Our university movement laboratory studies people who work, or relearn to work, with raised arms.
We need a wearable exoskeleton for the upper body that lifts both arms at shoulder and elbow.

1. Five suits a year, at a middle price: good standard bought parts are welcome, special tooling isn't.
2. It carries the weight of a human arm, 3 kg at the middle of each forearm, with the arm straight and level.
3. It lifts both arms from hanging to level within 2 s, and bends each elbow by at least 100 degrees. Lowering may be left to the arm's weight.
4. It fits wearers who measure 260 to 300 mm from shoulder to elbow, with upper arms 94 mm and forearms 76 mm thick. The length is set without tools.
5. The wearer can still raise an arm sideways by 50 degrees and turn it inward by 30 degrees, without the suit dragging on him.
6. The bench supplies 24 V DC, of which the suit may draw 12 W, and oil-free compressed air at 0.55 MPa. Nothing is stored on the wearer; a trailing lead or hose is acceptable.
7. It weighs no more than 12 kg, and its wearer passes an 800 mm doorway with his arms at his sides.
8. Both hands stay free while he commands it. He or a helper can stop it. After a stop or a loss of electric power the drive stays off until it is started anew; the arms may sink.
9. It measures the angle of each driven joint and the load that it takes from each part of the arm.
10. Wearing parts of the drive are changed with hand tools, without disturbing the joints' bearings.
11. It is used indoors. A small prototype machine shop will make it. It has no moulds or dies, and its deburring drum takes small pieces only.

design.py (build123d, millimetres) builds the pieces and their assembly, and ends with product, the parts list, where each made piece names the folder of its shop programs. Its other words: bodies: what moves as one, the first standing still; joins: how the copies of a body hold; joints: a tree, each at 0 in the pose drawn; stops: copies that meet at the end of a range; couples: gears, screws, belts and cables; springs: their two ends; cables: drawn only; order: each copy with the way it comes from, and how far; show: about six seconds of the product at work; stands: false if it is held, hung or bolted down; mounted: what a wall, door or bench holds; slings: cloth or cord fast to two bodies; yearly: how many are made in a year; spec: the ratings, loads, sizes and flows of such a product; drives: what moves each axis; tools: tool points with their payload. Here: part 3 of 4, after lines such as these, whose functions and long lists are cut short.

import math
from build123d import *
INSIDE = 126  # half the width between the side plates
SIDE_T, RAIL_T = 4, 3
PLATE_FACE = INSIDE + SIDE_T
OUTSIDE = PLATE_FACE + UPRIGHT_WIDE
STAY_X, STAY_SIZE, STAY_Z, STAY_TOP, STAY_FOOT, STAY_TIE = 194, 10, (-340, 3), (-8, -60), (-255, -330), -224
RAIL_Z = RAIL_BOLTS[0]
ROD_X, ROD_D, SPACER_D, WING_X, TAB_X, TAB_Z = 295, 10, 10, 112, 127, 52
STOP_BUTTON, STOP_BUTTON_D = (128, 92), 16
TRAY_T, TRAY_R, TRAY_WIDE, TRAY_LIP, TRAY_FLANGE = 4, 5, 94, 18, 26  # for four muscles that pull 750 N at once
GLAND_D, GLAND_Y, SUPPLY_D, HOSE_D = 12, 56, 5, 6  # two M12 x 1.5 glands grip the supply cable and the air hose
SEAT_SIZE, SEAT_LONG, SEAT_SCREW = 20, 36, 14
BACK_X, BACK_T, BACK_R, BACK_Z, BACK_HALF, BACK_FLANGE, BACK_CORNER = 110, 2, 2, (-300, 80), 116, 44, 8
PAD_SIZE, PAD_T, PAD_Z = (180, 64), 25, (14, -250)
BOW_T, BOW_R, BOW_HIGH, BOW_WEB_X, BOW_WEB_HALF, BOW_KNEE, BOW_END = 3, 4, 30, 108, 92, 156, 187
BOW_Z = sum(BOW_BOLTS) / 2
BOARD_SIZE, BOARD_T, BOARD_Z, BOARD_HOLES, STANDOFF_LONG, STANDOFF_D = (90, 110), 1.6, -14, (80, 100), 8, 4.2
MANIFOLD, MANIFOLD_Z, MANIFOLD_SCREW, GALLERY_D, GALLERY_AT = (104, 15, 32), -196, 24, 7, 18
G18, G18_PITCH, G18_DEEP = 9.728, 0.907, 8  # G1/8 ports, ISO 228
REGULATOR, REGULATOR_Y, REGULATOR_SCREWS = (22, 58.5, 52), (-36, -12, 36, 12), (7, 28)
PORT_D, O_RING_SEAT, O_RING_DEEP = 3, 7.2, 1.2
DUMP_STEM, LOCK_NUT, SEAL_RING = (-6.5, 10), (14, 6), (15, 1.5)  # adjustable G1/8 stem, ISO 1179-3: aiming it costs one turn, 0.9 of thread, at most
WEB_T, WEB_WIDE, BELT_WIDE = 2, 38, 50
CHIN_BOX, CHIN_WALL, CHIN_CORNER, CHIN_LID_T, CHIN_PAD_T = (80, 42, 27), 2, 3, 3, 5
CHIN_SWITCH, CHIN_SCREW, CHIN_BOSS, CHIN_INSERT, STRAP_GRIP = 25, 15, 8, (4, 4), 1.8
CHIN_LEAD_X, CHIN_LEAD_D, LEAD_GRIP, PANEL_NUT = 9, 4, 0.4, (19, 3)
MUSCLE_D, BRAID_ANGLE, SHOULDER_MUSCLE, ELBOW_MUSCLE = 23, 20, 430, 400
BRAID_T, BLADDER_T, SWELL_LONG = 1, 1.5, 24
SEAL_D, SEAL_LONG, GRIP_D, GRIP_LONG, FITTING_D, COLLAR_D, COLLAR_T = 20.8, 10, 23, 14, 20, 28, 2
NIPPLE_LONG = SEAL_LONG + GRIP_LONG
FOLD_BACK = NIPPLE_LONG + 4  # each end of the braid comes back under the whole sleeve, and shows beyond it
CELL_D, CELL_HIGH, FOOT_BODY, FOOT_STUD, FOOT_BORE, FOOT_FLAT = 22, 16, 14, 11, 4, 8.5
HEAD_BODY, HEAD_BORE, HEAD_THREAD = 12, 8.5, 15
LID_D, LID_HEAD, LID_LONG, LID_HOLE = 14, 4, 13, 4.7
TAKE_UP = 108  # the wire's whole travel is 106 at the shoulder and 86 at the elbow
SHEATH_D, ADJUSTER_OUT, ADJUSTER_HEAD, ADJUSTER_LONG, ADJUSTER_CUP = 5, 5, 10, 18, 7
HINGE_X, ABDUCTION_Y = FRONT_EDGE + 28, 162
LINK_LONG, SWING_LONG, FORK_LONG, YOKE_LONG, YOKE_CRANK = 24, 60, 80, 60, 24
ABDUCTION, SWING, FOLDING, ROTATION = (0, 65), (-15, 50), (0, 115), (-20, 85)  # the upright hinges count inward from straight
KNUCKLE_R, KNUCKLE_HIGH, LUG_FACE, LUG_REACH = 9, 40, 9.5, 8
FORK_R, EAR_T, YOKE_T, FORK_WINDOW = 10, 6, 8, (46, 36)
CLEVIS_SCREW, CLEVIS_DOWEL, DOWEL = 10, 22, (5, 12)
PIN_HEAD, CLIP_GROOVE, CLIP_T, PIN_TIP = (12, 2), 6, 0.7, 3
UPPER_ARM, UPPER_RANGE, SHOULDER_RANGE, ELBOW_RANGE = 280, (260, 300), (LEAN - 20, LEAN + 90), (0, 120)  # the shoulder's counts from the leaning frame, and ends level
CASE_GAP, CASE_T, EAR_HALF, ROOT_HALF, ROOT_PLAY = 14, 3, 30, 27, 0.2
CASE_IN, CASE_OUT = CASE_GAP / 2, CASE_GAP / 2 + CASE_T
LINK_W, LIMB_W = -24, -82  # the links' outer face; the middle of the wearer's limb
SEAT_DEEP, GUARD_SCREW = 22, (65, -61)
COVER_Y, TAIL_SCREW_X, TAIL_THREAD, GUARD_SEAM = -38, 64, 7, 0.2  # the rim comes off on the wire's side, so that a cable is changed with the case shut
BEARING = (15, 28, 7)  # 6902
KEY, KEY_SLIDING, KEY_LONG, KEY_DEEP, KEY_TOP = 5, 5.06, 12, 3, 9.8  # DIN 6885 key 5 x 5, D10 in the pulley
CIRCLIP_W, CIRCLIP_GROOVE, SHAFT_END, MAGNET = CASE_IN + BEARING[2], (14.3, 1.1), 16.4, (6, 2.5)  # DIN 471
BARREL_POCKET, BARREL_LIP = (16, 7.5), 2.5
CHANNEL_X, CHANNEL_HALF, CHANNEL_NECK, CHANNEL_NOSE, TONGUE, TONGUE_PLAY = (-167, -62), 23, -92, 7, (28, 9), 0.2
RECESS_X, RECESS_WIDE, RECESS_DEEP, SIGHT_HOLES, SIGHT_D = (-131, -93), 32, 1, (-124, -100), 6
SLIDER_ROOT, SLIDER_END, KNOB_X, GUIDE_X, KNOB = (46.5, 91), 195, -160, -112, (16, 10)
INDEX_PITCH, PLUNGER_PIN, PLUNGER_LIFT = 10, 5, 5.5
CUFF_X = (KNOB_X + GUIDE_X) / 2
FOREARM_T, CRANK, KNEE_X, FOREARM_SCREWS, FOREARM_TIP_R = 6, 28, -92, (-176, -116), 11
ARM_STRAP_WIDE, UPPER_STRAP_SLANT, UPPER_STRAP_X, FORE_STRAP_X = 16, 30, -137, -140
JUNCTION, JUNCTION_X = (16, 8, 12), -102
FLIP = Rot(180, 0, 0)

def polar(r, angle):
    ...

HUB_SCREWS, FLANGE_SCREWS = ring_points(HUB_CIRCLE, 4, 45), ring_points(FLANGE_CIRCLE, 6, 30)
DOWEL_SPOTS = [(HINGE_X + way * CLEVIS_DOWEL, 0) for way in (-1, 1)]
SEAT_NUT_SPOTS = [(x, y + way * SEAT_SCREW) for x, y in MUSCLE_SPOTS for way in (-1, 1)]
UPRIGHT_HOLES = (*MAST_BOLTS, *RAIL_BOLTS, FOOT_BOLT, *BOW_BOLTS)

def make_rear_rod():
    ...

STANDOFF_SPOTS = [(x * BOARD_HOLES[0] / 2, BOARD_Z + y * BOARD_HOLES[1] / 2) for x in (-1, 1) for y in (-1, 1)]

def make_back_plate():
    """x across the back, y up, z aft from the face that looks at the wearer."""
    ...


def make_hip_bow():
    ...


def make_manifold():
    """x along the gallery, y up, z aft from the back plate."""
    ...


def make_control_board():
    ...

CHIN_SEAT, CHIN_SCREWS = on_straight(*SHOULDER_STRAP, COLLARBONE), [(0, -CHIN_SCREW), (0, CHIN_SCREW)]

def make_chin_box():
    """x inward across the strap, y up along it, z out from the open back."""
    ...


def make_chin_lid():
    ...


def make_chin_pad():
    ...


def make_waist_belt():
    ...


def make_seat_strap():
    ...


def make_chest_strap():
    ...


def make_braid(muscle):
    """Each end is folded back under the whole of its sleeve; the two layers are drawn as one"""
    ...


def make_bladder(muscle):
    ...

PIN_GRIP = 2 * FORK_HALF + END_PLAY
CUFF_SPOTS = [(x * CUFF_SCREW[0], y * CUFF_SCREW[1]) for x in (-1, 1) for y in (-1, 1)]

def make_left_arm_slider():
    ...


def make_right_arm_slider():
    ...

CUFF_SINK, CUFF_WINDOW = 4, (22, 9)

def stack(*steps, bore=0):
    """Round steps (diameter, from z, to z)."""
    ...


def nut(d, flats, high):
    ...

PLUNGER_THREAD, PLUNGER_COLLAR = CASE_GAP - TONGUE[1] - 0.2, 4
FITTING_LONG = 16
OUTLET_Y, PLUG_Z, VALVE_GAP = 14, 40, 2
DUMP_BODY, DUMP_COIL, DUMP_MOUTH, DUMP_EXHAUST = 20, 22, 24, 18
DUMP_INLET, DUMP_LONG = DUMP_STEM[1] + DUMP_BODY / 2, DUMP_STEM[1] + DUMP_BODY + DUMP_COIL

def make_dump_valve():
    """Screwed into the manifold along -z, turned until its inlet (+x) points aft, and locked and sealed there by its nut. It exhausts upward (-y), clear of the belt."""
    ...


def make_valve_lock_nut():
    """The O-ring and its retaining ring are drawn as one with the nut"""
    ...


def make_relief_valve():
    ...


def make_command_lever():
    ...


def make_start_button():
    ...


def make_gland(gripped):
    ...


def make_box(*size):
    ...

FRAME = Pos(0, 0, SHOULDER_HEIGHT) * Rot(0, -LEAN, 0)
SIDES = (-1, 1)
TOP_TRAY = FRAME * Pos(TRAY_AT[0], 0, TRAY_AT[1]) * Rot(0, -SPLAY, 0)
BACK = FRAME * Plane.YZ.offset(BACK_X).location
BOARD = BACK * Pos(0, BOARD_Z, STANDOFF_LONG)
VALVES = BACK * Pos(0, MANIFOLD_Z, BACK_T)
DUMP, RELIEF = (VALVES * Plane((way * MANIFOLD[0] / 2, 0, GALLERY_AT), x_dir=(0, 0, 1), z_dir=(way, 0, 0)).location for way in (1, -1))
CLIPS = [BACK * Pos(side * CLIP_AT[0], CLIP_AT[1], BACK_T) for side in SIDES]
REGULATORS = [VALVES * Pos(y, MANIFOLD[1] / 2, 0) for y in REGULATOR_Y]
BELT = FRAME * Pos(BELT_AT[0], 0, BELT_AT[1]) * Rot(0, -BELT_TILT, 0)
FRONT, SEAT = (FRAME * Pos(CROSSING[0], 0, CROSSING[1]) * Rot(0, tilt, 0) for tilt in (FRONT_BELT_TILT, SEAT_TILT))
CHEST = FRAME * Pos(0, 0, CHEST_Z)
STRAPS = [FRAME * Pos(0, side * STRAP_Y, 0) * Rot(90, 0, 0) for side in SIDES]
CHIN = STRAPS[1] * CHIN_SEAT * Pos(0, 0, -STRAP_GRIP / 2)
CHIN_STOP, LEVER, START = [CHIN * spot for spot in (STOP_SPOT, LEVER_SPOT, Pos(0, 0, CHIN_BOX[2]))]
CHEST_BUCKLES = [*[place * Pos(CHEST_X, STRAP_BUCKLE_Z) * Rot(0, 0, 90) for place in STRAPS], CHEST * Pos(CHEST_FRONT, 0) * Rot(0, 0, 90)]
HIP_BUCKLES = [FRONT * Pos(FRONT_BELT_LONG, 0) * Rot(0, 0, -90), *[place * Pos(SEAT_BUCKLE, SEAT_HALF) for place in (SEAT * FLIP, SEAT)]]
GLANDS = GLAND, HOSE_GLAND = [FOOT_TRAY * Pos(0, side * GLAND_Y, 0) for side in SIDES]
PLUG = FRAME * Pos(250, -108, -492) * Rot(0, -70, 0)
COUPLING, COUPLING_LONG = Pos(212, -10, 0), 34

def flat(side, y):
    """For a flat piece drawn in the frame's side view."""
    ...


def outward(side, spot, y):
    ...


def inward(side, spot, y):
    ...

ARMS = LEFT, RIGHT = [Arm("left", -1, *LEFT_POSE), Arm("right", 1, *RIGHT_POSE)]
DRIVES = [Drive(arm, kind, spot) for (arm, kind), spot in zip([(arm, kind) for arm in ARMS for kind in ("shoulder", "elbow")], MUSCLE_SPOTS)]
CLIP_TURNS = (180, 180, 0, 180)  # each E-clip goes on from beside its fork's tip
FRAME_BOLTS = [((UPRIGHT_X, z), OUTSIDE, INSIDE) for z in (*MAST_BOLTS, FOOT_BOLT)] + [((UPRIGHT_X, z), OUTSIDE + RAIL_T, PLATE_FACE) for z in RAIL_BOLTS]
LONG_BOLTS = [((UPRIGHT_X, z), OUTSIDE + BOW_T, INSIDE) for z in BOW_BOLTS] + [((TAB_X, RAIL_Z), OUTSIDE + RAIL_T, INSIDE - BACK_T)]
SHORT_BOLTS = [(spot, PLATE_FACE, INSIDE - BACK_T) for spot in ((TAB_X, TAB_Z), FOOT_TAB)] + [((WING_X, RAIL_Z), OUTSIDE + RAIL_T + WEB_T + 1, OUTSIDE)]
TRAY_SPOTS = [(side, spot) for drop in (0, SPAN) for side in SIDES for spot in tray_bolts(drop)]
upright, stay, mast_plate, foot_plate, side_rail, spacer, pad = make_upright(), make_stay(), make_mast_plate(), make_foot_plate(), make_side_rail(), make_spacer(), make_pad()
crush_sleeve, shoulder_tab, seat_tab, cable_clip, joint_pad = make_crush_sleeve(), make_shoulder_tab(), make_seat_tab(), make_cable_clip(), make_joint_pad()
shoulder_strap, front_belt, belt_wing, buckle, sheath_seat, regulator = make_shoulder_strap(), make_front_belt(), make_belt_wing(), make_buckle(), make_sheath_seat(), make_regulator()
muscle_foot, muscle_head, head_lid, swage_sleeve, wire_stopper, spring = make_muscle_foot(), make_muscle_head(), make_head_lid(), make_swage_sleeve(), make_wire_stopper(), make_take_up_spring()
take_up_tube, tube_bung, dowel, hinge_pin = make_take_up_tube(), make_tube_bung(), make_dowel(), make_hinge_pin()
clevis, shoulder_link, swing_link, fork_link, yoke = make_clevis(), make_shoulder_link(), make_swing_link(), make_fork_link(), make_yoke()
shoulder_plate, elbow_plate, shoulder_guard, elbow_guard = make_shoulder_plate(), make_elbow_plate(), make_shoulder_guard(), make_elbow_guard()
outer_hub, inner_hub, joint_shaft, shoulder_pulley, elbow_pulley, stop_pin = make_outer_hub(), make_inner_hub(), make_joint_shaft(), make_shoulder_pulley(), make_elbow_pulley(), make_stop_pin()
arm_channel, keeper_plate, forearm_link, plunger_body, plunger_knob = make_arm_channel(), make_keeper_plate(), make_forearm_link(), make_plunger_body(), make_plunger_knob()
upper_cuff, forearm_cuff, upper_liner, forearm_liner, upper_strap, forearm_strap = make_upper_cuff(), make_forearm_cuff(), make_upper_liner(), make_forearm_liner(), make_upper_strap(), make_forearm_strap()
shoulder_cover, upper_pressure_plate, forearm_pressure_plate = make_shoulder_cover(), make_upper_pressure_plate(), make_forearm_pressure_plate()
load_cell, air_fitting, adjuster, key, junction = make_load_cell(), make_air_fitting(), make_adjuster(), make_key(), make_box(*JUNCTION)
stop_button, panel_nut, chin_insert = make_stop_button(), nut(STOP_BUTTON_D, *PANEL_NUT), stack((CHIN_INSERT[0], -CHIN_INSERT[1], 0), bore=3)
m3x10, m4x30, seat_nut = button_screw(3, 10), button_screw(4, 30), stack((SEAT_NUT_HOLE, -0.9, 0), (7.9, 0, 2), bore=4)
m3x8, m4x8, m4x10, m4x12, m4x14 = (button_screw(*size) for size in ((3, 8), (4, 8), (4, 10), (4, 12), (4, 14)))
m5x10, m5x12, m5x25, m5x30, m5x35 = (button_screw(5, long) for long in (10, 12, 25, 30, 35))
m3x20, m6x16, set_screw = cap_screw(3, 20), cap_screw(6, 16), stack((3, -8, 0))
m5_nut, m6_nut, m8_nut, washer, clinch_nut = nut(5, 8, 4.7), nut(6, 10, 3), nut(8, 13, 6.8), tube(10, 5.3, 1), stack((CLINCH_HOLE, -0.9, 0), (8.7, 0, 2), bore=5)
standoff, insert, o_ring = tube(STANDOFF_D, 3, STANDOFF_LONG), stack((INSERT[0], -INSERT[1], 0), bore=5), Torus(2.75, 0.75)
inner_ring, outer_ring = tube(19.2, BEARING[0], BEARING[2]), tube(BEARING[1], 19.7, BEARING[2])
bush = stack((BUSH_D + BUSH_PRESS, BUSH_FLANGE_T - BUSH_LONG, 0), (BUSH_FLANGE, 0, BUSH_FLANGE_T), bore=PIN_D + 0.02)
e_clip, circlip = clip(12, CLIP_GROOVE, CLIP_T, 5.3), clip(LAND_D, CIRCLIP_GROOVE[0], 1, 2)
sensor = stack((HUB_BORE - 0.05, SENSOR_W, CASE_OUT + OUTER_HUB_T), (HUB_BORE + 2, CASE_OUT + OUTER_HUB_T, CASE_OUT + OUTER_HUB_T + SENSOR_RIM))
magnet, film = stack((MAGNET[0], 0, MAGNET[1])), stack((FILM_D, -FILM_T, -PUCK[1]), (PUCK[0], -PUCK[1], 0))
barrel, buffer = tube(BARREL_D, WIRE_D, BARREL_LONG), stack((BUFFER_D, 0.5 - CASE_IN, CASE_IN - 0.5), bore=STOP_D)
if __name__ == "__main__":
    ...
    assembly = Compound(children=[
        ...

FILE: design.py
        flat(1, 0) * Pos(ROD_X, RAIL_Z) * make_rear_rod(),  # Rear rod-1
        *[outward(s, (TAB_X, RAIL_Z), (INSIDE + OUTSIDE) / 2) * spacer for s in SIDES],  # Spacer
        BACK * make_back_plate(),  # Back plate-1
        FRAME * Pos(0, 0, BOW_Z) * make_hip_bow(),  # Hip bow-1
        *[BACK * Pos(0, z, x) * pad for z, x in ((PAD_Z[0], 0), (PAD_Z[1], 0), (BOW_Z, BOW_WEB_X - BACK_X))],  # Pad
        *[outward(s, spot, head) * m5x30 for s in SIDES for spot, head, _ in FRAME_BOLTS],  # Frame bolt
        *[outward(s, spot, head) * m5x35 for s in SIDES for spot, head, _ in LONG_BOLTS],  # Long bolt
        *[outward(s, spot, head) * m5x12 for s in SIDES for spot, head, _ in SHORT_BOLTS],  # Short bolt
        *[inward(s, spot, far) * m5_nut for s in SIDES for spot, _, far in FRAME_BOLTS + LONG_BOLTS + SHORT_BOLTS],  # Frame nut
        *[outward(s, (WING_X, RAIL_Z), OUTSIDE + RAIL_T + WEB_T) * washer for s in SIDES],  # Wing washer
        *[inward(s, (STAY_X, z), INSIDE) * m5x12 for s in SIDES for z in STAY_TOP + STAY_FOOT],  # Stay screw
        *[outward(s, (ROD_X, RAIL_Z), OUTSIDE + RAIL_T) * m5x12 for s in SIDES],  # Rod screw
        *[outward(s, spot, PLATE_FACE) * m5x10 for s, spot in TRAY_SPOTS],  # Tray screw
        *[inward(s, spot, INSIDE - TRAY_T) * clinch_nut for s, spot in TRAY_SPOTS],  # Clinch nut
        *[place * shoulder_strap for place in STRAPS],  # Shoulder strap
        *[place * shoulder_tab for place in STRAPS],  # Shoulder tab
        CHEST * make_chest_strap(),  # Chest strap-1
        *[place * buckle for place in CHEST_BUCKLES],  # Chest buckle
        BELT * make_waist_belt(),  # Waist belt-1
        *[place * front_belt for place in (FRONT, FRONT * FLIP)],  # Front belt
        SEAT * make_seat_strap(),  # Seat strap-1
        *[flat(s, OUTSIDE + RAIL_T + WEB_T / 2) * belt_wing for s in SIDES],  # Belt wing
        *[place * seat_tab for place in (SEAT, SEAT * FLIP)],  # Seat tab
        *[place * buckle for place in HIP_BUCKLES],  # Buckle
        *[place * cable_clip for place in (*CLIPS, LEFT.clip, RIGHT.clip)],  # Cable clip
        *[BACK * Pos(*spot) * standoff for spot in STANDOFF_SPOTS],  # Standoff
        BOARD * make_control_board(),  # Control board-1
        *[BACK * Pos(*spot, STANDOFF_LONG + BOARD_T) * m3x8 for spot in STANDOFF_SPOTS],  # Board screw
        VALVES * make_manifold(),  # Manifold-1
        *[BACK * Pos(s * MANIFOLD_SCREW, MANIFOLD_Z) * FLIP * m4x10 for s in SIDES],  # Manifold screw
        *[place * regulator for place in REGULATORS],  # Regulator
        *[place * Pos(0, 0.75 - O_RING_DEEP - 0.15, GALLERY_AT) * Rot(90, 0, 0) * o_ring for place in REGULATORS],  # O-ring
        *[place * Pos(0, -MANIFOLD[1], z) * Rot(90, 0, 0) * m3x20 for place in REGULATORS for z in REGULATOR_SCREWS],  # Regulator screw
        DUMP * make_dump_valve(),  # Dump valve-1
        DUMP * make_valve_lock_nut(),  # Valve lock nut-1
        RELIEF * make_relief_valve(),  # Relief valve-1
        *[place * stop_button for place in (outward(-1, STOP_BUTTON, PLATE_FACE), CHIN_STOP)],  # Stop button
        *[place * panel_nut for place in (inward(-1, STOP_BUTTON, INSIDE), CHIN_STOP * Pos(0, 0, -CHIN_WALL) * FLIP)],  # Stop button nut
        CHIN * make_chin_box(),  # Chin box-1
        CHIN * FLIP * make_chin_lid(),  # Chin lid-1
        CHIN * Pos(0, 0, -CHIN_LID_T) * FLIP * make_chin_pad(),  # Chin pad-1
        *[CHIN * Pos(*spot, STRAP_GRIP) * FLIP * chin_insert for spot in CHIN_SCREWS],  # Chin insert
        *[CHIN * Pos(*spot, -CHIN_LID_T) * FLIP * m3x10 for spot in CHIN_SCREWS],  # Chin screw
        LEVER * make_command_lever(),  # Command lever-1
        START * make_start_button(),  # Start button-1
        *[place * Pos(0, 0, -CHIN_WALL) * FLIP * panel_nut for place in (LEVER, START)],  # Switch nut
        GLAND * Pos(0, 0, -TRAY_T) * FLIP * make_gland(SUPPLY_D),  # Gland-1
        HOSE_GLAND * Pos(0, 0, -TRAY_T) * FLIP * make_gland(HOSE_D),  # Hose gland-1
        *[place * nut(GLAND_D, 15, 3) for place in GLANDS],  # Gland nut
        PLUG * make_box(28, 16, 16),  # Supply plug-1
        COUPLING * stack((8, 0, 14), (13, 14, COUPLING_LONG), bore=4),  # Air coupling-1
        *[d.cell * load_cell for d in DRIVES],  # Load cell
        *[d.cell * Pos(0, 0, -TRAY_T) * FLIP * m8_nut for d in DRIVES],  # Cell nut
        *[d.foot * muscle_foot for d in DRIVES],  # Muscle foot
        *[d.port * air_fitting for d in DRIVES],  # Air fitting
        DRIVES[0].hose * make_bladder(DRIVES[0]),  # Left shoulder bladder-1
        DRIVES[1].hose * make_bladder(DRIVES[1]),  # Left elbow bladder-1
        DRIVES[2].hose * make_bladder(DRIVES[2]),  # Right shoulder bladder-1
        DRIVES[3].hose * make_bladder(DRIVES[3]),  # Right elbow bladder-1
        DRIVES[0].hose * make_braid(DRIVES[0]),  # Left shoulder braid-1
        DRIVES[1].hose * make_braid(DRIVES[1]),  # Left elbow braid-1
        DRIVES[2].hose * make_braid(DRIVES[2]),  # Right shoulder braid-1
        DRIVES[3].hose * make_braid(DRIVES[3]),  # Right elbow braid-1
        *[place * swage_sleeve for d in DRIVES for place in (d.hose, d.head * Pos(0, 0, -HEAD_BODY) * FLIP)],  # Swage sleeve
        *[d.head * muscle_head for d in DRIVES],  # Muscle head
        *[d.head * head_lid for d in DRIVES],  # Head lid
        *[d.tube * take_up_tube for d in DRIVES],  # Take-up tube
        *[d.tube * tube_bung for d in DRIVES],  # Tube bung
        *[d.stopper * wire_stopper for d in DRIVES],  # Wire stopper
        *[d.stopper * spring for d in DRIVES],  # Take-up spring
        *[d.seat * sheath_seat for d in DRIVES],  # Sheath seat
        *[TOP_TRAY * Pos(*spot, SEAT_SIZE) * m4x30 for spot in SEAT_NUT_SPOTS],  # Seat screw
        *[TOP_TRAY * Pos(*spot, -TRAY_T) * FLIP * seat_nut for spot in SEAT_NUT_SPOTS],  # Seat nut
        *[place * adjuster for d in DRIVES for place in d.adjusters],  # Adjuster
        *[place * m6_nut for d in DRIVES for place in d.adjusters],  # Jam nut
        *[a.link * clevis for a in ARMS],  # Clevis
        *[inward(s, (HINGE_X + x, 0), INSIDE) * m6x16 for s in SIDES for x in (-CLEVIS_SCREW, CLEVIS_SCREW)],  # Clevis screw
        *[outward(s, spot, INSIDE) * dowel for s in SIDES for spot in DOWEL_SPOTS],  # Dowel
        *[a.link * shoulder_link for a in ARMS],  # Shoulder link
        *[a.swing * swing_link for a in ARMS],  # Swing link
        *[a.fork * Pos(FORK_LONG / 2, 0) * Rot(90, 0, 0) * fork_link for a in ARMS],  # Fork link
        *[a.yoke * yoke for a in ARMS],  # Yoke
        *[place * turn * Pos(0, 0, KNUCKLE_HIGH / 2) * bush for a in ARMS for place in a.knuckles for turn in (Pos(), FLIP)],  # Bush
        *[place * hinge_pin for a in ARMS for place in a.pins],  # Hinge pin
        *[place * Pos(0, 0, -PIN_GRIP - CLIP_T) * Rot(0, 0, turn) * e_clip for a in ARMS for place, turn in zip(a.pins, CLIP_TURNS)],  # E-clip
        *[a.at(a.upper, way * (CASE_IN + CASE_T / 2)) * shoulder_plate for a in ARMS for way in (1, -1)],  # Shoulder plate
        *[a.at(a.elbow, way * (CASE_IN + CASE_T / 2)) * elbow_plate for a in ARMS for way in (1, -1)],  # Elbow plate
        *[a.upper * shoulder_guard for a in ARMS],  # Shoulder guard
        *[a.upper * shoulder_cover for a in ARMS],  # Shoulder cover
        *[place * m3x8 for d in DRIVES[::2] for place in d.both(CASE_OUT, polar(*GUARD_SCREW))],  # Guard screw
        *[a.elbow * turn * elbow_guard for a in ARMS for turn in (Pos(), FLIP)],  # Elbow guard
        *[a.elbow * turn * Pos(TAIL_SCREW_X, EAR_HALF) * Rot(-90, 0, 0) * m3x8 for a in ARMS for turn in (Pos(), FLIP)],  # Tail screw
        *[a.shoulder * shoulder_pulley for a in ARMS],  # Shoulder pulley
        *[a.fore * elbow_pulley for a in ARMS],  # Elbow pulley
        *[d.both(CASE_IN)[0] * outer_hub for d in DRIVES],  # Outer hub
        *[d.both(CASE_IN)[1] * inner_hub for d in DRIVES],  # Inner hub
        *[place * Pos(spot) * FLIP * m4x8 for d in DRIVES for place in d.both(CASE_IN) for spot in HUB_SCREWS],  # Hub screw
        *[place * outer_ring for d in DRIVES for place in d.both(CASE_IN)],  # Bearing outer ring
        *[place * inner_ring for d in DRIVES for place in d.both(CASE_IN)],  # Bearing inner ring
        *[d.arm.out(d.rotor, 0) * joint_shaft for d in DRIVES],  # Joint shaft
        *[d.rotor * Pos(BEARING[0] / 2 - KEY_DEEP, 0) * Rot(0, 90, 0) * key for d in DRIVES],  # Key
        *[d.arm.out(d.rotor, CIRCLIP_W) * circlip for d in DRIVES],  # Circlip
        *[d.arm.out(d.rotor, SHAFT_END - MAGNET[1]) * magnet for d in DRIVES],  # Magnet
        *[d.arm.out(d.case, 0) * sensor for d in DRIVES],  # Angle sensor
        *[d.set_screw * set_screw for d in DRIVES],  # Set screw
        *[place * barrel for d in DRIVES for place in d.barrels],  # Wire barrel
        *[d.case * Pos(polar(*d.stop)) * stop_pin for d in DRIVES],  # Stop pin
        *[d.case * Pos(polar(*d.stop)) * buffer for d in DRIVES],  # Buffer
        *[d.arm.out(d.case, CASE_OUT, spot) * m5x25 for d in DRIVES for spot in d.bolts],  # Case bolt
        *[d.arm.into(d.case, -CASE_OUT, spot) * m5_nut for d in DRIVES for spot in d.bolts],  # Case nut
        *[a.into(a.shoulder, LINK_W - YOKE_T, spot) * m4x14 for a in ARMS for spot in FLANGE_SCREWS],  # Yoke screw
        *[a.into(a.fore, LINK_W - FOREARM_T, spot) * m4x12 for a in ARMS for spot in FLANGE_SCREWS],  # Forearm screw
        *[a.into(frame, LINK_W - thick) * joint_pad for a in ARMS for frame, thick in ((a.shoulder, YOKE_T), (a.fore, FOREARM_T))],  # Joint pad
        *[a.out(a.upper, 0) * arm_channel for a in ARMS],  # Arm channel
        LEFT.elbow * make_left_arm_slider(),  # Left arm slider-1
        RIGHT.elbow * make_right_arm_slider(),  # Right arm slider-1
        *[a.into(a.upper, -CASE_IN, (CUFF_X, 0)) * keeper_plate for a in ARMS],  # Keeper plate
        *[a.plunger * plunger_body for a in ARMS],  # Plunger body
        *[a.plunger * plunger_knob for a in ARMS],  # Plunger knob
        *[a.out(a.upper, CASE_IN - RECESS_DEEP, (GUIDE_X, 0)) * m5x10 for a in ARMS],  # Guide screw
        *[a.at(a.upper, 0, (JUNCTION_X, -CHANNEL_HALF - JUNCTION[1] / 2)) * junction for a in ARMS],  # Sensor junction
        *[a.at(a.fore, LINK_W - FOREARM_T / 2) * forearm_link for a in ARMS],  # Forearm link
        *[a.upper_cuff * upper_cuff for a in ARMS],  # Upper cuff
        *[a.fore_cuff * forearm_cuff for a in ARMS],  # Forearm cuff
        *[a.upper_cuff * upper_liner for a in ARMS],  # Upper liner
        *[a.fore_cuff * forearm_liner for a in ARMS],  # Forearm liner
        *[place * film for a in ARMS for place in a.films],  # Force sensor
        *[a.upper_cuff * upper_pressure_plate for a in ARMS],  # Upper pressure plate
        *[a.fore_cuff * forearm_pressure_plate for a in ARMS],  # Forearm pressure plate
        *[a.upper_cuff * Pos(*spot, CUFF_SINK) * m4x14 for a in ARMS for spot in CUFF_SPOTS],  # Upper cuff screw
        *[a.out(a.fore, LINK_W - FOREARM_T, (x, -CRANK)) * insert for a in ARMS for x in FOREARM_SCREWS],  # Insert
        *[a.out(a.fore, LINK_W, (x, -CRANK)) * m5x12 for a in ARMS for x in FOREARM_SCREWS],  # Forearm cuff screw
        *[a.strap(a.upper, CASE_IN, (UPPER_STRAP_X, 0), UPPER_STRAP_SLANT) * upper_strap for a in ARMS],  # Upper strap
        *[a.strap(a.fore, LINK_W, (FORE_STRAP_X, -CRANK)) * forearm_strap for a in ARMS],  # Forearm strap
    ])


# ---- The product
def point(frame, *spot):
    return [round(v, 2) for v in (frame * Pos(*spot)).position]


def toward(frame, *way):
    return [round(v, 5) for v in ((frame * Pos(*way)).position - frame.position).normalized()]


def nth(name, k, each=1):
    """The k-th set of copies of a piece."""
    return [f"{name}-{k * each + i + 1}" for i in range(each)]


def one(name, k):
    return f"{name}-{k + 1}"


def put(copies, frame, way, travel=40):
    return {"put": [copies] if isinstance(copies, str) else copies, "from": toward(frame, *way), "travel": travel}


def bushed(k, name, *hinges):
    """A link of the k-th arm with the bushes of these hinges pressed in."""
    presses = [put(copy, ARMS[k].knuckles[n], way) for n in hinges for copy, way in zip(nth("Bush", 4 * k + n, 2), (UP, DOWN))]
    return {"group": f"{ARMS[k].name} {name.lower()}", "steps": [{"put": [one(name, k)]}, *presses]}


def on(body, frame, spot, way=None):
    return body, Vector(point(frame, *spot)), way and Vector(toward(frame, *way))


def cable(d, finish, *stations):
    """A station without a direction takes it from its neighbours."""
    through = []
    for k, (body, spot, way) in enumerate(stations):
        if not way:
            way = sum(((b[1] - a[1]).normalized() for a, b in zip(stations[max(k - 1, 0):k + 1], stations[max(k - 1, 0) + 1:k + 2])), Vector())
        through.append([body, list(spot), [round(v, 4) for v in way.normalized()]])
    return {"d": d, "finish": finish, "through": through}


def thread(d, pitch, start, end, male=False):
    return {"male": male, "d": d, "pitch": pitch, "from": list(start), "to": list(end)}


def made(name, material, finish, **more):
    return {name: {"folder": name.lower().replace(" ", "_").replace("-", "_"), "material": material, "finish": finish, **more}}


def bought(name, what, **more):
    return {name: {"bought": what, **more}}


ALU, SHEET, STAINLESS = "aluminium 6061-T6", "aluminium 5052-H32", "stainless steel 303"
BRIGHT, BLACK, NAVY, BLUE = "aluminium", "#1c1c1e anodised aluminium", "#2b4468 plastic", "#2a55d4 plastic"
PLUNGER = "sprung index plunger M8, 5 mm pin, 16 mm knob"
UP, DOWN = (0, 0, 1), (0, 0, -1)

pieces = {}
for name in ("Upright", "Crush sleeve", "Stay", "Mast plate", "Foot plate", "Side rail", "Rear rod", "Spacer", "Clevis", "Shoulder link", "Swing link", "Fork link", "Yoke", "Outer hub", "Inner hub", "Arm channel", "Left arm slider", "Right arm slider", "Keeper plate", "Forearm link", "Manifold", "Muscle foot", "Take-up tube", "Tube bung"):
    pieces |= made(name, ALU, BRIGHT)
for name in ("Tray", "Top tray", "Back plate", "Hip bow", "Upper pressure plate", "Forearm pressure plate"):
    pieces |= made(name, SHEET, BRIGHT)
for name in ("Joint shaft", "Shoulder pulley", "Elbow pulley"):
    pieces |= made(name, "aluminium 7075-T6", BRIGHT)
for name, finish in (("Shoulder strap", "black plastic"), ("Shoulder tab", "black plastic"), ("Chest strap", "black plastic"), ("Waist belt", NAVY), ("Front belt", NAVY), ("Seat strap", NAVY), ("Seat tab", NAVY), ("Belt wing", NAVY)):
    pieces |= made(name, "fabric", finish)

for entry in (
    made("Shoulder plate", ALU, BLACK), made("Elbow plate", ALU, BLACK), made("Shoulder guard", "acetal (POM)", "black plastic"), made("Elbow guard", "acetal (POM)", "black plastic"),
    made("Stop pin", STAINLESS, "stainless steel"), made("Hinge pin", "stainless steel 420", "stainless steel"),
    made("Sheath seat", ALU, "#2f5fdc anodised aluminium"), made("Swage sleeve", "aluminium 3003-H14", "#23864a anodised aluminium", set=True), made("Wire stopper", "brass C360", "brass"), made("Take-up spring", "spring steel", "blackened steel"),
    made("Muscle head", ALU, BRIGHT, threads=[thread(10, 1.5, (0, 0, 0), (0, 0, -HEAD_THREAD))]), made("Head lid", "brass C360", "nickel", threads=[thread(10, 1.5, (0, 0, -2), (0, 0, -LID_LONG), True)]),
    made("Upper cuff", "PETG", "black plastic"), made("Forearm cuff", "PETG", BLUE), made("Upper liner", "foam", "dark grey plastic"), made("Forearm liner", "foam", BLUE), made("Pad", "foam", "dark grey plastic"),
    made("Joint pad", "foam", "dark grey plastic"), made("Control board", "FR4", "green plastic"),
    made("Shoulder cover", "acetal (POM)", "black plastic"), made("Chin box", "PETG", "black plastic"), made("Chin lid", "PETG", "black plastic"), made("Chin pad", "foam", "dark grey plastic"),
    *[bought(name, f"ISO7380 M5x{long}", finish="stainless steel")
      for name, long in (("Frame bolt", 30), ("Long bolt", 35), ("Short bolt", 12), ("Stay screw", 12), ("Rod screw", 12), ("Tray screw", 10), ("Case bolt", 25), ("Guide screw", 10), ("Forearm cuff screw", 12))],
    bought("Guard screw", "ISO7380 M3x8", finish="stainless steel"), bought("Dowel", "ISO2338 5x12"), bought("Frame nut", "ISO4032 M5"), bought("Wing washer", "ISO7089 M5"),
    bought("Clinch nut", "CLINCH M5"), bought("Standoff", "STANDOFF M3x8"),
    bought("Board screw", "ISO7380 M3x8"), bought("Manifold screw", "ISO7380 M4x10"), bought("Regulator screw", "ISO4762 M3x20"), bought("O-ring", "ORING 4x1.5"), bought("Cell nut", "ISO4032 M8"),
    bought("Seat screw", "ISO7380 M4x30"), bought("Seat nut", "CLINCH M4"), bought("Jam nut", "ISO4035 M6"), bought("Clevis screw", "ISO4762 M6x16"), bought("E-clip", "DIN6799 6"), bought("Hub screw", "ISO7380 M4x8"),
    bought("Bearing outer ring", "BEARING 6902"), bought("Bearing inner ring", "BEARING 6902"), bought("Magnet", "MAGNET 6x2.5"), bought("Set screw", "ISO4026 M3x8"),  # the magnet's poles lie across its diameter
    bought("Case nut", "ISO4032 M5"), bought("Yoke screw", "ISO7380 M4x14"), bought("Forearm screw", "ISO7380 M4x12"),
    bought("Upper cuff screw", "ISO7380 M4x14"), bought("Insert", "INSERT M5x6"), bought("Tail screw", "ISO7380 M3x8"), bought("Chin screw", "ISO7380 M3x10"), bought("Chin insert", "INSERT M3x4"),
    bought("Buckle", "quick-release clip for 38 mm webbing, adjustable at both ends", material="aluminium", finish="aluminium", grams=24),
    bought("Chest buckle", "side-release clip for 38 mm webbing, adjustable at both ends", material="acetal (POM)", finish="black plastic", grams=13),
    bought("Cable clip", "self-adhesive cable clip, 16 mm base", material="PA6", finish="white plastic", grams=0.7),
    bought("Regulator", "proportional pressure regulator valve 24 V 2 W, 0 to 0.5 MPa, 0 to 5 V command, base mounted, vents without power", material="aluminium", finish="light grey plastic", grams=181,
           threads=[thread(3, 0.5, (0, 0, z), (0, 7, z)) for z in REGULATOR_SCREWS]),
    bought("Dump valve", "3/2 solenoid valve 24 V 2 W, normally closed, adjustable G1/8 stem, 6 mm push-in inlet, 4 mm push-in exhaust with restrictor", material="aluminium", finish="dark grey plastic", grams=77,
           threads=[thread(G18, G18_PITCH, (0, 0, DUMP_STEM[1]), (0, 0, DUMP_STEM[0]), True)]),
    bought("Valve lock nut", "sealing lock nut G1/8 with O-ring and retaining ring", material="brass", finish="nickel", grams=5, threads=[thread(G18, G18_PITCH, (0, 0, 0), (0, 0, SEAL_RING[1] + LOCK_NUT[1]))]),
    bought("Relief valve", "relief valve G1/8 with sealing ring, opens at 0.6 MPa", material="brass", finish="brass", grams=24, threads=[thread(G18, G18_PITCH, (0, 0, 0), (0, 0, -6.5), True)]),
    bought("Air fitting", "push-in fitting M5 for 4 mm tube, with sealing ring", material="brass", finish="nickel", grams=3, threads=[thread(5, 0.8, (0, 0, 0), (0, 0, -3.5), True)]),
    bought("Stop button", "emergency stop switch 16 mm, latching, normally closed, 24 V 3 A", material="PA6", finish="#c0202c plastic", grams=18, threads=[thread(STOP_BUTTON_D, 1, (0, 0, 0), (0, 0, -10), True)]),
    *[bought(name, "panel nut M16 x 1", material="brass", finish="nickel", grams=3, threads=[thread(STOP_BUTTON_D, 1, (0, 0, 0), (0, 0, PANEL_NUT[1]))]) for name in ("Stop button nut", "Switch nut")],
    bought("Command lever", "lever switch 16 mm with ball knob, two poles, on-off-on, sprung to the middle, 24 V 1 A", material="PA6", finish="black plastic", grams=14, threads=[thread(STOP_BUTTON_D, 1, (0, 0, 0), (0, 0, -10), True)]),
    bought("Start button", "push switch 16 mm, momentary, normally open, 24 V 1 A", material="PA6", finish="dark grey plastic", grams=7, threads=[thread(STOP_BUTTON_D, 1, (0, 0, 0), (0, 0, -10), True)]),
    *[bought(name, "GLAND M12", material="PA6", finish="light grey plastic") for name in ("Gland", "Hose gland")],
    bought("Gland nut", "gland lock nut M12 x 1.5", material="PA6", finish="light grey plastic", grams=1, threads=[thread(GLAND_D, 1.5, (0, 0, 0), (0, 0, 3))]),
    bought("Supply plug", "keyed in-line plug, 2 poles, 24 V 5 A", material="PA6", finish="light grey plastic", grams=8),
    bought("Air coupling", "quick-coupling plug for 6 mm air hose", material="brass", finish="dark grey paint", grams=14),
    bought("Load cell", "in-line load cell 2 kN, safe to 3 kN, M8, with amplifier, 0.5 to 4.5 V out, 5 V 0.05 W", material="stainless steel", finish="stainless steel", grams=38,
           threads=[thread(8, 1.25, (0, 0, 0), (0, 0, -12), True), thread(8, 1.25, (0, 0, CELL_HIGH), (0, 0, CELL_HIGH - FOOT_STUD - 2))]),
    bought("Adjuster", "Bowden barrel adjuster M6 for 5 mm sheath", material="steel", finish="blackened steel", grams=6, threads=[thread(6, 1, (0, 0, ADJUSTER_OUT), (0, 0, ADJUSTER_OUT - ADJUSTER_LONG), True)]),
    bought("Wire barrel", "swaged barrel end 4.5 x 12 of a ready-made Bowden cable, 2 mm rope", material="stainless steel", finish="stainless steel", grams=1.2),
    bought("Bush", "flanged plain bearing 8 x 10 x 9.5, steel-backed, PTFE-lined", material="steel", finish="steel", grams=2.7),
    bought("Key", "parallel key DIN 6885 A 5 x 5 x 12", material="steel", finish="steel", grams=2),
    bought("Circlip", "single-turn retaining ring 15 x 1, open, without lugs, for a DIN 471 groove", material="spring steel", finish="blackened steel", grams=0.7, flexible=True),
    bought("Buffer", "rubber buffer sleeve 6 x 9 x 13", material="rubber", finish="black rubber", grams=0.6),
    bought("Angle sensor", "contactless Hall angle sensor 21 mm, 360 degrees, 5 V 0.05 W", material="PA6", finish="black plastic", grams=5),
    bought("Force sensor", "film force sensor 14 mm with load puck, 100 N, 5 V, with a 100k end-of-line resistor across the film and a high-flex lead", material="PET", finish="black plastic", grams=0.5),
    bought("Sensor junction", "sensor distributor, four keyed sockets to one 6-pole lead", material="PA6", finish="white plastic", grams=4),
    bought("Plunger body", PLUNGER, material="steel", finish="steel", grams=3, threads=[thread(8, 1.25, (0, 0, 0), (0, 0, -PLUNGER_THREAD), True)]),
    bought("Plunger knob", PLUNGER, material="steel", finish="#d23450 plastic", grams=4),
    bought("Upper strap", "hook-and-loop strap 16 x 650", material="fabric", finish="black plastic", grams=9),
    bought("Forearm strap", "hook-and-loop strap 16 x 550 with cinch buckle", material="fabric", finish="black plastic", grams=10),
):
    pieces |= entry

# Screws and nuts go in with medium threadlocker; the muscles' lids, which come out with their cables, go in dry.
bodies = {"frame": ["Upright-1"]}
TRAYS = ("Top tray-1", "Tray-1")
joins = [[f"Clinch nut-{k + 1}", TRAYS[k // 4], "press"] for k in range(8)] + [[copy, "Back plate-1", "press"] for copy in nth("Standoff", 0, 4)]
joins += [["Pad-1", "Back plate-1", "glue"], ["Pad-2", "Back plate-1", "glue"], ["Pad-3", "Hip bow-1", "glue"]]
joins += [[copy, "Top tray-1", "press"] for copy in nth("Seat nut", 0, 8)] + [[copy, "Chin box-1", "press"] for copy in nth("Chin insert", 0, 2)] + [["Chin pad-1", "Chin lid-1", "glue"]]
joins += [[copy, "Back plate-1", "glue"] for copy in nth("Cable clip", 0, 2)] + [["Chest strap-1", "Back plate-1", "tie"], ["Chest buckle-3", "Chest strap-1", "clamp"]]
for k in range(2):
    joins += [[one("Shoulder strap", k), "Back plate-1", "tie"], [one("Shoulder tab", k), "Chest strap-1", "sew"], *[[one("Chest buckle", k), one(name, k), "clamp"] for name in ("Shoulder strap", "Shoulder tab")],
              [one("Belt wing", k), "Waist belt-1", "sew"], [one("Front belt", k), "Waist belt-1", "sew"], [one("Seat tab", k), one("Front belt", k), "sew"],
              ["Buckle-1", one("Front belt", k), "clamp"], *[[one("Buckle", 1 + k), strap, "clamp"] for strap in (one("Seat tab", k), "Seat strap-1")],
              *[[copy, one("Clevis", k), "press"] for copy in nth("Dowel", k, 2)]]
joints, stops, couples, slings, springs, drives, tools, muscle_steps, cable_steps, joint_steps, flows = ([] for _ in range(11))

UPRIGHT_HINGES, OPENED = ("swing", "fold", "rotation"), (-14, 20, -19)
for k, a in enumerate(ARMS):
    slider = f"{a.name.title()} arm slider-1"
    pinned = [[one("Hinge pin", 4 * k + n), one("E-clip", 4 * k + n)] for n in range(4)]
    bushes = [nth("Bush", 4 * k + n, 2) for n in range(4)]
    bodies |= {
        f"{a.name} link": [one("Shoulder link", k), *bushes[0], *pinned[1]],
        f"{a.name} swing link": [one("Swing link", k), *bushes[1], *bushes[2]],
        f"{a.name} fork link": [one("Fork link", k), *pinned[2], *pinned[3]],
        f"{a.name} yoke": [one("Yoke", k), *bushes[3], one("Shoulder pulley", k), *nth("Yoke screw", k, 6), one("Joint pad", 2 * k)],
        f"{a.name} upper arm": [one("Arm channel", k), *nth("Shoulder plate", k, 2), *nth("Guard screw", k, 2), one("Force sensor", 2 * k), *nth("Upper cuff screw", k, 4),
                                *[one(name, k) for name in ("Shoulder guard", "Shoulder cover", "Keeper plate", "Plunger body", "Guide screw", "Sensor junction", "Upper cuff", "Upper pressure plate", "Upper liner", "Upper strap")]],
        f"{a.name} plunger": [one("Plunger knob", k)],
        f"{a.name} slider": [slider, *nth("Elbow plate", k, 2), *nth("Elbow guard", k, 2), *nth("Tail screw", k, 2), one("Cable clip", 2 + k)],
        f"{a.name} forearm": [one("Forearm link", k), *nth("Forearm screw", k, 6), one("Force sensor", 2 * k + 1), *nth("Insert", k, 2), *nth("Forearm cuff screw", k, 2), one("Joint pad", 2 * k + 1),
                              *[one(name, k) for name in ("Elbow pulley", "Forearm cuff", "Forearm pressure plate", "Forearm liner", "Forearm strap")]]}
    joins += [[copy, one(name, k), "press"] for pair, name in zip(bushes, ("Shoulder link", "Swing link", "Swing link", "Yoke")) for copy in pair]
    joins += [[copy, one("Forearm cuff", k), "press"] for copy in nth("Insert", k, 2)] + [[one("Sensor junction", k), one("Arm channel", k), "glue"], [one("Cable clip", 2 + k), one("Elbow plate", 2 * k + 1), "glue"]]
    joins += [[copy, one(name, k), "glue"] for copy, name in zip(nth("Joint pad", k, 2), ("Yoke", "Forearm link"))]
    for n, (limb, link) in enumerate((("Upper", "Arm channel"), ("Forearm", "Forearm link"))):
        joins += [[one(f"{limb} liner", k), one(f"{limb} cuff", k), "glue"], [one("Force sensor", 2 * k + n), one(f"{limb} cuff", k), "glue"], [one(f"{limb} strap", k), one(link, k), "tie"]]
        joins += [[one(f"{limb} pressure plate", k), one(f"{limb} liner", k), "glue"]]
    # The wearer raises the abduction hinge himself, and it falls back on its stop. Nobody sets the three upright hinges: the limb that the cuffs carry moves them.
    # They work together: their angles less 90 are the arm's inward turn, and from 10 outward to 40 inward the yoke stays centred on the wearer's shoulder.
    # Further outward it stands off him. One of them folds right in only as the others open.
    chain = [("frame", "Clevis"), *[(f"{a.name} {body}", name) for body, name in (("link", "Shoulder link"), ("swing link", "Swing link"), ("fork link", "Fork link"), ("yoke", "Yoke"))]]
    for n, (name, limits, posed) in enumerate(zip(("abduction", *UPRIGHT_HINGES), (ABDUCTION, SWING, FOLDING, ROTATION), (0, *a.hinges))):
        ends, (fixed, moving) = [end - posed for end in limits], chain[n:n + 2]
        joints += [{"name": f"{a.name} {name}", "type": "hinge", "on": fixed[0], "moves": moving[0], "at": point(a.knuckles[n], 0, 0, 0), "axis": toward(a.knuckles[n], *(DOWN if n else UP)), "range": ends, "holds_by": "load" if n else "hand"}]
        if n:
            joints[-1]["after"] = {f"{a.name} {other}": opened - at for other, opened, at in zip(UPRIGHT_HINGES, OPENED, a.hinges) if other != name}
        stops += [{"joint": f"{a.name} {name}", "at": end, "between": [one(moving[1], k), one(fixed[1], k)]} for end in ends]
    length = [end - UPPER_ARM for end in UPPER_RANGE]
    joints += [
        {"name": f"{a.name} shoulder", "type": "hinge", "on": f"{a.name} yoke", "moves": f"{a.name} upper arm", "at": point(a.upper, 0, 0, 0), "axis": toward(a.upper, *DOWN), "range": DRIVES[2 * k].range},
        {"name": f"{a.name} plunger", "type": "slide", "on": f"{a.name} upper arm", "moves": f"{a.name} plunger", "at": point(a.plunger, 0, 0, 0), "axis": toward(a.plunger, *UP), "range": [0, PLUNGER_LIFT],
         "holds_by": [one("Plunger body", k), one("Plunger knob", k)]},
        {"name": f"{a.name} arm length", "type": "slide", "on": f"{a.name} upper arm", "moves": f"{a.name} slider", "at": point(a.upper, CUFF_X, 0, 0), "axis": toward(a.upper, -1, 0, 0), "range": length,
         "holds_by": [one("Plunger knob", k), slider], "after": {f"{a.name} plunger": PLUNGER_LIFT}},
        {"name": f"{a.name} elbow", "type": "hinge", "on": f"{a.name} slider", "moves": f"{a.name} forearm", "at": point(a.elbow, 0, 0, 0), "axis": toward(a.elbow, *DOWN), "range": DRIVES[2 * k + 1].range}]
    stops += [{"joint": f"{a.name} arm length", "at": end, "between": [slider, one("Guide screw", k)]} for end in length]
    tools += [{"on": one("Forearm cuff", k), "at": point(a.films[1], 0, 0, 0), "payload_kg": 3}]

for k, d in enumerate(DRIVES):
    a, n, kind = d.arm, k // 2, "Shoulder" if d.shoulder else "Elbow"
    bladder, braid, head_body = f"{d.name.capitalize()} bladder-1", f"{d.name.capitalize()} braid-1", f"{d.name} muscle head"
    rest = (SHOULDER_MUSCLE if d.shoulder else ELBOW_MUSCLE) + 2 * NIPPLE_LONG
    pieces |= bought(bladder[:-2], f"natural rubber tube {MUSCLE_D - 2 * BLADDER_T:g} x {MUSCLE_D}, 35 Shore A, {rest - 2 * GRIP_LONG} long", material="rubber NR", finish="black rubber", grams=round(rest * 0.092), flexible=True)
    pieces |= bought(braid[:-2], f"close-woven polyester sleeving {MUSCLE_D}, {rest + 2 * FOLD_BACK} long", material="fabric", finish="black plastic", grams=round(rest * 0.025))
    foot, head, shaft, sleeves = one("Muscle foot", k), one("Muscle head", k), one("Joint shaft", k), nth("Swage sleeve", k, 2)
    hubs, plates = [one("Outer hub", k), one("Inner hub", k)], nth(f"{kind} plate", n, 2)
    inner_rings, outer_rings = nth("Bearing inner ring", k, 2), nth("Bearing outer ring", k, 2)
    bodies[head_body] = [head, sleeves[1], *[one(name, k) for name in ("Head lid", "Take-up spring", "Take-up tube", "Tube bung")]]
    bodies[f"{d.name} stopper"] = [one("Wire stopper", k), one("Wire barrel", 2 * k)]
    bodies[d.case_body] += [*hubs, *outer_rings, *nth("Hub screw", k, 8), *nth("Case bolt", k, 4), *nth("Case nut", k, 4), one("Adjuster", 2 * k + 1), one("Jam nut", 2 * k + 1),
                            *[one(name, k) for name in ("Angle sensor", "Set screw", "Stop pin", "Buffer")]]
    bodies[d.rotor_body] += [shaft, *inner_rings, one("Wire barrel", 2 * k + 1), *[one(name, k) for name in ("Key", "Circlip", "Magnet")]]
    joins += [[sleeve, braid, "crimp"] for sleeve in sleeves] + [[braid, bladder, "crimp"], [bladder, foot, "crimp"], [bladder, head, "crimp"], [one("Magnet", k), shaft, "glue"]]
    joins += [[ring, seat, "glue"] for ring, seat in zip(outer_rings, hubs)] + [[one("Take-up tube", k), copy, "glue"] for copy in (head, one("Tube bung", k))]
    # The head has no guide: it hangs between its wire and the braid
    joints += [{"name": f"{d.name} muscle", "type": "slide", "on": "frame", "moves": head_body, "at": point(d.head, 0, 0, 0), "axis": toward(d.head, *DOWN), "range": [round(end * d.ratio, 1) for end in d.range], "slack": True}]
    # Pulled, the stopper seats on the lid; when the wire goes slack, its spring draws all the spare wire down into the tube.
    joints += [{"name": f"{d.name} take-up", "type": "slide", "on": head_body, "moves": f"{d.name} stopper", "at": point(d.stopper, 0, 0, 0), "axis": toward(d.head, *DOWN), "range": [0, TAKE_UP], "holds_by": "load"}]
    stops += [{"joint": f"{d.name} take-up", "at": end, "between": [one("Wire stopper", k), copy]} for end, copy in ((0, one("Head lid", k)), (TAKE_UP, one("Tube bung", k)))]
    springs += [{"copy": one("Take-up spring", k), "from": [head_body, point(d.head, 0, 0, -LID_LONG)], "to": [f"{d.name} stopper", point(d.stopper, 0, 0, 0)]}]
    couples += [{"follows": f"{d.name} muscle", "drive": d.name, "ratio": round(d.ratio, 4), "cable": True}]
    slings += [[layer, "frame", head_body] for layer in (braid, bladder)]  # they swell as they shorten, and do not fold
    # Rated: at 0.5 MPa and full flexion the braids give 735 N (shoulder) and 935 N (elbow), after 10% of friction and 20 of dead length at the ends.
    # Stretching the rubber (G 0.45 MPa, 130% round the bore) takes 255 and 260 N. That leaves 480 and 675 N, of which the PTFE-lined sheaths pass 70% and 62%: 18.5 and 17 N m.
    # Peak: the controller's limit of 750 N, reached up to 75 degrees at the shoulder and 113 at the elbow. At 840 N the board's relay drops out, and all muscles vent.
    # Were both to fail, a muscle stalled at full length would pull 2640 N; the cell bears 3000 N and the rope breaks at 2900 N.
    drives += [{"joint": d.name, "by": [bladder, head], "rated": 17.5 if d.shoulder else 15, "peak": 28 if d.shoulder else 19, "speed": 90, "brake": False}]
    flows += [{"of": "air", "bar": 5, "in": point(d.port, 0, 0, FITTING_LONG - 2), "out": point(d.hose, 0, 0, d.active / 3), "bore": 2.5}]
    muscle_steps += [
        {"group": f"{d.name} muscle", "steps": [
            {"group": f"{d.name} head", "steps": [{"put": [one("Take-up tube", k)]}, put(one("Tube bung", k), d.foot, DOWN), put(head, d.foot, UP), put(sleeves[1], d.foot, DOWN, 200)]},
            {"group": f"{d.name} foot", "steps": [{"put": [foot]}, put(sleeves[0], d.foot, UP), put(one("Load cell", k), d.foot, DOWN), put(one("Air fitting", k), d.port, UP)]},
            {"put": [bladder]}, put(f"@{d.name} foot", d.foot, DOWN), put(f"@{d.name} head", d.foot, UP, 200), {"put": [braid], "in_place": "threaded"}]},
        put(f"@{d.name} muscle", d.foot, UP, 20), put(one("Cell nut", k), d.foot, DOWN)]
    cable_steps += [
        {"group": f"{d.name} stopper", "steps": [{"put": [one("Wire stopper", k)]}, put(one("Wire barrel", 2 * k), d.foot, DOWN)]},
        put(f"@{d.name} stopper", d.foot, UP, 200), put(one("Take-up spring", k), d.foot, UP, 180), put(one("Head lid", k), d.foot, UP, 130), put(one("Sheath seat", k), d.seat, UP), put(nth("Seat screw", k, 2), d.seat, UP),
        {"group": f"{d.name} seat adjuster", "steps": [{"put": [one("Adjuster", 2 * k)]}, put(one("Jam nut", 2 * k), d.seat, DOWN)]}, put(f"@{d.name} seat adjuster", d.seat, UP)]
    out = a.out(d.case, 0)
    link = [bushed(n, "Yoke", 3), put(f"@{a.name} yoke", out, DOWN)] if d.shoulder else [put(one("Forearm link", n), out, DOWN)]
    hooked = [{"put": [one("Wire barrel", 2 * k + 1)], "path": [[far * v for v in toward(d.barrels[1], *way)] for far, way in ((BARREL_LIP + 0.7, UP), (22, (0, -d.horn[1], 0)))] + [[30 * v for v in toward(out, *UP)]]},
              {"group": f"{d.name} adjuster", "steps": [{"put": [one("Adjuster", 2 * k + 1)]}, put(one("Jam nut", 2 * k + 1), d.adjusters[1], DOWN)]}, put(f"@{d.name} adjuster", d.adjusters[1], UP, 20)]
    if d.shoulder:
        filling = [put(one("Shoulder guard", n), out, UP), *hooked, put(one("Arm channel", n), out, UP)]
        rim = [put(one("Shoulder cover", n), d.case, (0, -1, 0), 60), *[put(copy, out, way) for copy, way in zip(nth("Guard screw", n, 2), (UP, DOWN))]]
    else:
        filling = [put(f"{a.name.title()} arm slider-1", out, UP), *hooked]
        rim = [put(copy, d.case, (0, way, 0), 60) for name in ("Elbow guard", "Tail screw") for copy, way in zip(nth(name, n, 2), (1, -1))]
    sides = [{"group": f"{d.name} {word} side", "steps": [{"put": [plates[s]]}, put(hubs[s], place, UP), put(nth("Hub screw", 2 * k + s, 4), place, DOWN), put([outer_rings[s], inner_rings[s]], place, DOWN)]}
             for s, (word, place) in enumerate(zip(("outer", "inner"), d.both(CASE_IN)))]
    joint_steps += [{"group": f"{d.name} joint", "steps": [
        {"put": [shaft]}, put(one("Magnet", k), out, UP), sides[1], put(f"@{d.name} inner side", out, UP),
        {"put": [one("Key", k)], "path": [[4 * v for v in toward(d.rotor, 1, 0, 0)], [30 * v for v in toward(out, *UP)]]}, put(one("Stop pin", k), out, UP), put(one("Buffer", k), out, UP), put(one(f"{kind} pulley", n), out, UP),
        *filling, sides[0], put(f"@{d.name} outer side", out, UP), *rim,
        put(nth("Case bolt", k, 4), out, UP), put(nth("Case nut", k, 4), out, DOWN), put(one("Circlip", k), out, UP), put(one("Angle sensor", k), out, UP), put(one("Set screw", k), d.set_screw, UP, 20),
        *link, put(nth("Yoke screw" if d.shoulder else "Forearm screw", n, 6), out, DOWN), put(one("Joint pad", k), out, DOWN)]}]
flows += [{"of": "air", "bar": 5.5, "in": point(DUMP, DUMP_MOUTH - 2, 0, DUMP_INLET), "out": point(valve, 0, OUTLET_Y, VALVE_GAP + REGULATOR[2]), "bore": 2.5} for valve in REGULATORS]


def side_steps(k, s):
    out, inside, first = (0, s, 0), (0, -s, 0), k * len(FRAME_BOLTS + LONG_BOLTS + SHORT_BOLTS)
    return {"group": f"{ARMS[k].name} side", "steps": [
        {"put": [one("Upright", k)]}, put(nth("Crush sleeve", k, len(UPRIGHT_HOLES)), FRAME, inside), put(one("Mast plate", k), FRAME, inside), put(one("Stay", k), FRAME, out), put(one("Foot plate", k), FRAME, inside), put(one("Side rail", k), FRAME, out),
        put(nth("Frame bolt", k, len(FRAME_BOLTS)), FRAME, out), put([one("Frame nut", first + i) for i in range(len(FRAME_BOLTS))], FRAME, inside), put(nth("Stay screw", k, 4), FRAME, inside),
        {"group": f"{ARMS[k].name} clevis", "steps": [{"put": [one("Clevis", k)]}, put(nth("Dowel", k, 2), FRAME, inside)]}, put(f"@{ARMS[k].name} clevis", FRAME, out), put(nth("Clevis screw", k, 2), FRAME, inside)]}


def tray_steps(k):
    seat_nuts = [] if k else [put(nth("Seat nut", 0, 8), TOP_TRAY, DOWN)]
    return {"group": ("top tray", "foot tray")[k], "steps": [{"put": [TRAYS[k]]}, *seat_nuts, *[put(nth("Clinch nut", 2 * k + i, 2), FRAME, (0, -s, 0), 8) for i, s in enumerate(SIDES)]]}


def arm_steps(k, a):
    out = a.out(a.upper, 0)
    pinned = [[put(one("Hinge pin", 4 * k + n), place, UP, 65), put(one("E-clip", 4 * k + n), place * Rot(0, 0, turn), (-1, 0, 0), 15)] for n, (place, turn) in enumerate(zip(a.pins, CLIP_TURNS))]

    def lined(limb, n, *more):
        return {"group": f"{a.name} {limb.lower()} cuff", "steps": [{"put": [one(f"{limb} cuff", k)]}, *more, put(one("Force sensor", 2 * k + n), a.films[n], UP, 20), put(one(f"{limb} pressure plate", k), a.films[n], UP, 20)]}

    return [
        bushed(k, "Shoulder link", 0), put(f"@{a.name} shoulder link", a.link, (1, 0, 0)), *pinned[0],
        bushed(k, "Swing link", 1, 2), put(f"@{a.name} swing link", a.link, (1, 0, 0)), *pinned[1], put(one("Fork link", k), a.fork, (1, 0, 0)), *pinned[2],
        {"group": f"{a.name} arm", "steps": [
            joint_steps[2 * k], {"put": [f"@{a.name} shoulder joint"]}, joint_steps[2 * k + 1], put(f"@{a.name} elbow joint", a.upper, (-1, 0, 0), 90),
            put(one("Guide screw", k), out, UP), put([one("Plunger body", k), one("Plunger knob", k)], out, UP), put(one("Sensor junction", k), a.upper, (0, -1, 0)), put([one("Keeper plate", k), one("Cable clip", 2 + k)], out, DOWN),
            lined("Upper", 0), put(f"@{a.name} upper cuff", out, DOWN), put(nth("Upper cuff screw", k, 4), out, DOWN), put(one("Upper liner", k), a.films[0], (0, -0.7, 0.7)),
            lined("Forearm", 1, put(nth("Insert", k, 2), out, UP)), put(f"@{a.name} forearm cuff", out, DOWN), put(nth("Forearm cuff screw", k, 2), out, UP), put(one("Forearm liner", k), a.films[1], (0, -0.7, 0.7))]},
        put(f"@{a.name} arm", a.fork, (1, 0, 0)), *pinned[3],
        {"put": [one("Upper strap", k), one("Forearm strap", k)], "in_place": "tied"}]


# Each Bowden cable comes ready-made, in its sheath and with both adjusters. One barrel passes the joint's M6 hole and is hooked into the pulley from the rim.
# Once the arms are on, the other is passed through seat, lid and spring, the stopper is hooked over it, and they go down through the top tray in the reverse order.
# To change a cable, the joint is fully flexed, which brings its barrel under the shoulder cover or the front elbow guard. That and the seat come off; plates, bearings and sensors stay.
order = [side_steps(0, -1), {"put": ["@left side"]}, tray_steps(1), put("@foot tray", FRAME, (0, 1, 0)), put(nth("Tray screw", 2, 2), FRAME, (0, -1, 0)),
         {"group": "back", "steps": [
             {"put": ["Back plate-1"]}, put(nth("Standoff", 0, 4), BACK, DOWN),
             {"group": "valves", "steps": [{"put": ["Manifold-1"]}, {"group": "dump valve", "steps": [{"put": ["Dump valve-1"]}, put("Valve lock nut-1", DUMP, DOWN)]}, put("@dump valve", DUMP, UP),
                                           put("Relief valve-1", RELIEF, UP), put(nth("O-ring", 0, 4), VALVES, (0, 1, 0)),
                                           put(nth("Regulator", 0, 4), VALVES, (0, 1, 0)), put(nth("Regulator screw", 0, 8), VALVES, (0, -1, 0))]},
             put("@valves", BACK, UP), put(nth("Manifold screw", 0, 2), BACK, DOWN), put("Control board-1", BACK, UP), put(nth("Board screw", 0, 4), BACK, UP), put(nth("Cable clip", 0, 2), BACK, UP)]},
         side_steps(1, 1), put("@right side", FRAME, (0, 1, 0)), put(nth("Tray screw", 3, 2), FRAME, (0, 1, 0)), put("@back", BACK, DOWN, 80), put(nth("Spacer", 0, 2), FRAME, UP, 30), put("Hip bow-1", BACK, DOWN)]
for k, s in enumerate(SIDES):
    first = k * len(FRAME_BOLTS + LONG_BOLTS + SHORT_BOLTS) + len(FRAME_BOLTS)
    order += [put([*nth("Long bolt", k, 3), *nth("Short bolt", k, 3)[:2]], FRAME, (0, s, 0)), put([one("Frame nut", first + i) for i in range(5)], FRAME, (0, -s, 0), 15)]
order += [put("Stop button-1", FRAME, (0, -1, 0)), put("Stop button nut-1", FRAME, (0, 1, 0)), put(["Gland-1", "Hose gland-1"], GLAND, DOWN, 20), put(nth("Gland nut", 0, 2), GLAND, UP, 20), *muscle_steps, tray_steps(0)]
order += [put("@top tray", TOP_TRAY, UP), put("Rear rod-1", BACK, UP)]
for k, s in enumerate(SIDES):
    order += [put([*nth("Tray screw", k, 2), one("Rod screw", k)], FRAME, (0, s, 0))]
order += [put(nth("Pad", 0, 3), BACK, DOWN), put(nth("Chest buckle", 0, 3), BACK, DOWN), {"put": [*nth("Shoulder strap", 0, 2), "Chest strap-1", "Waist belt-1"], "in_place": "threaded"},
          {"put": nth("Shoulder tab", 0, 2), "in_place": "threaded"}]
for k, s in enumerate(SIDES):
    last = (k + 1) * len(FRAME_BOLTS + LONG_BOLTS + SHORT_BOLTS) - 1
    order += [put(one("Belt wing", k), FRAME, (0, s, 0)), put(one("Wing washer", k), FRAME, (0, s, 0)), put(one("Short bolt", 3 * k + 2), FRAME, (0, s, 0)), put(one("Frame nut", last), FRAME, (0, -s, 0), 10)]
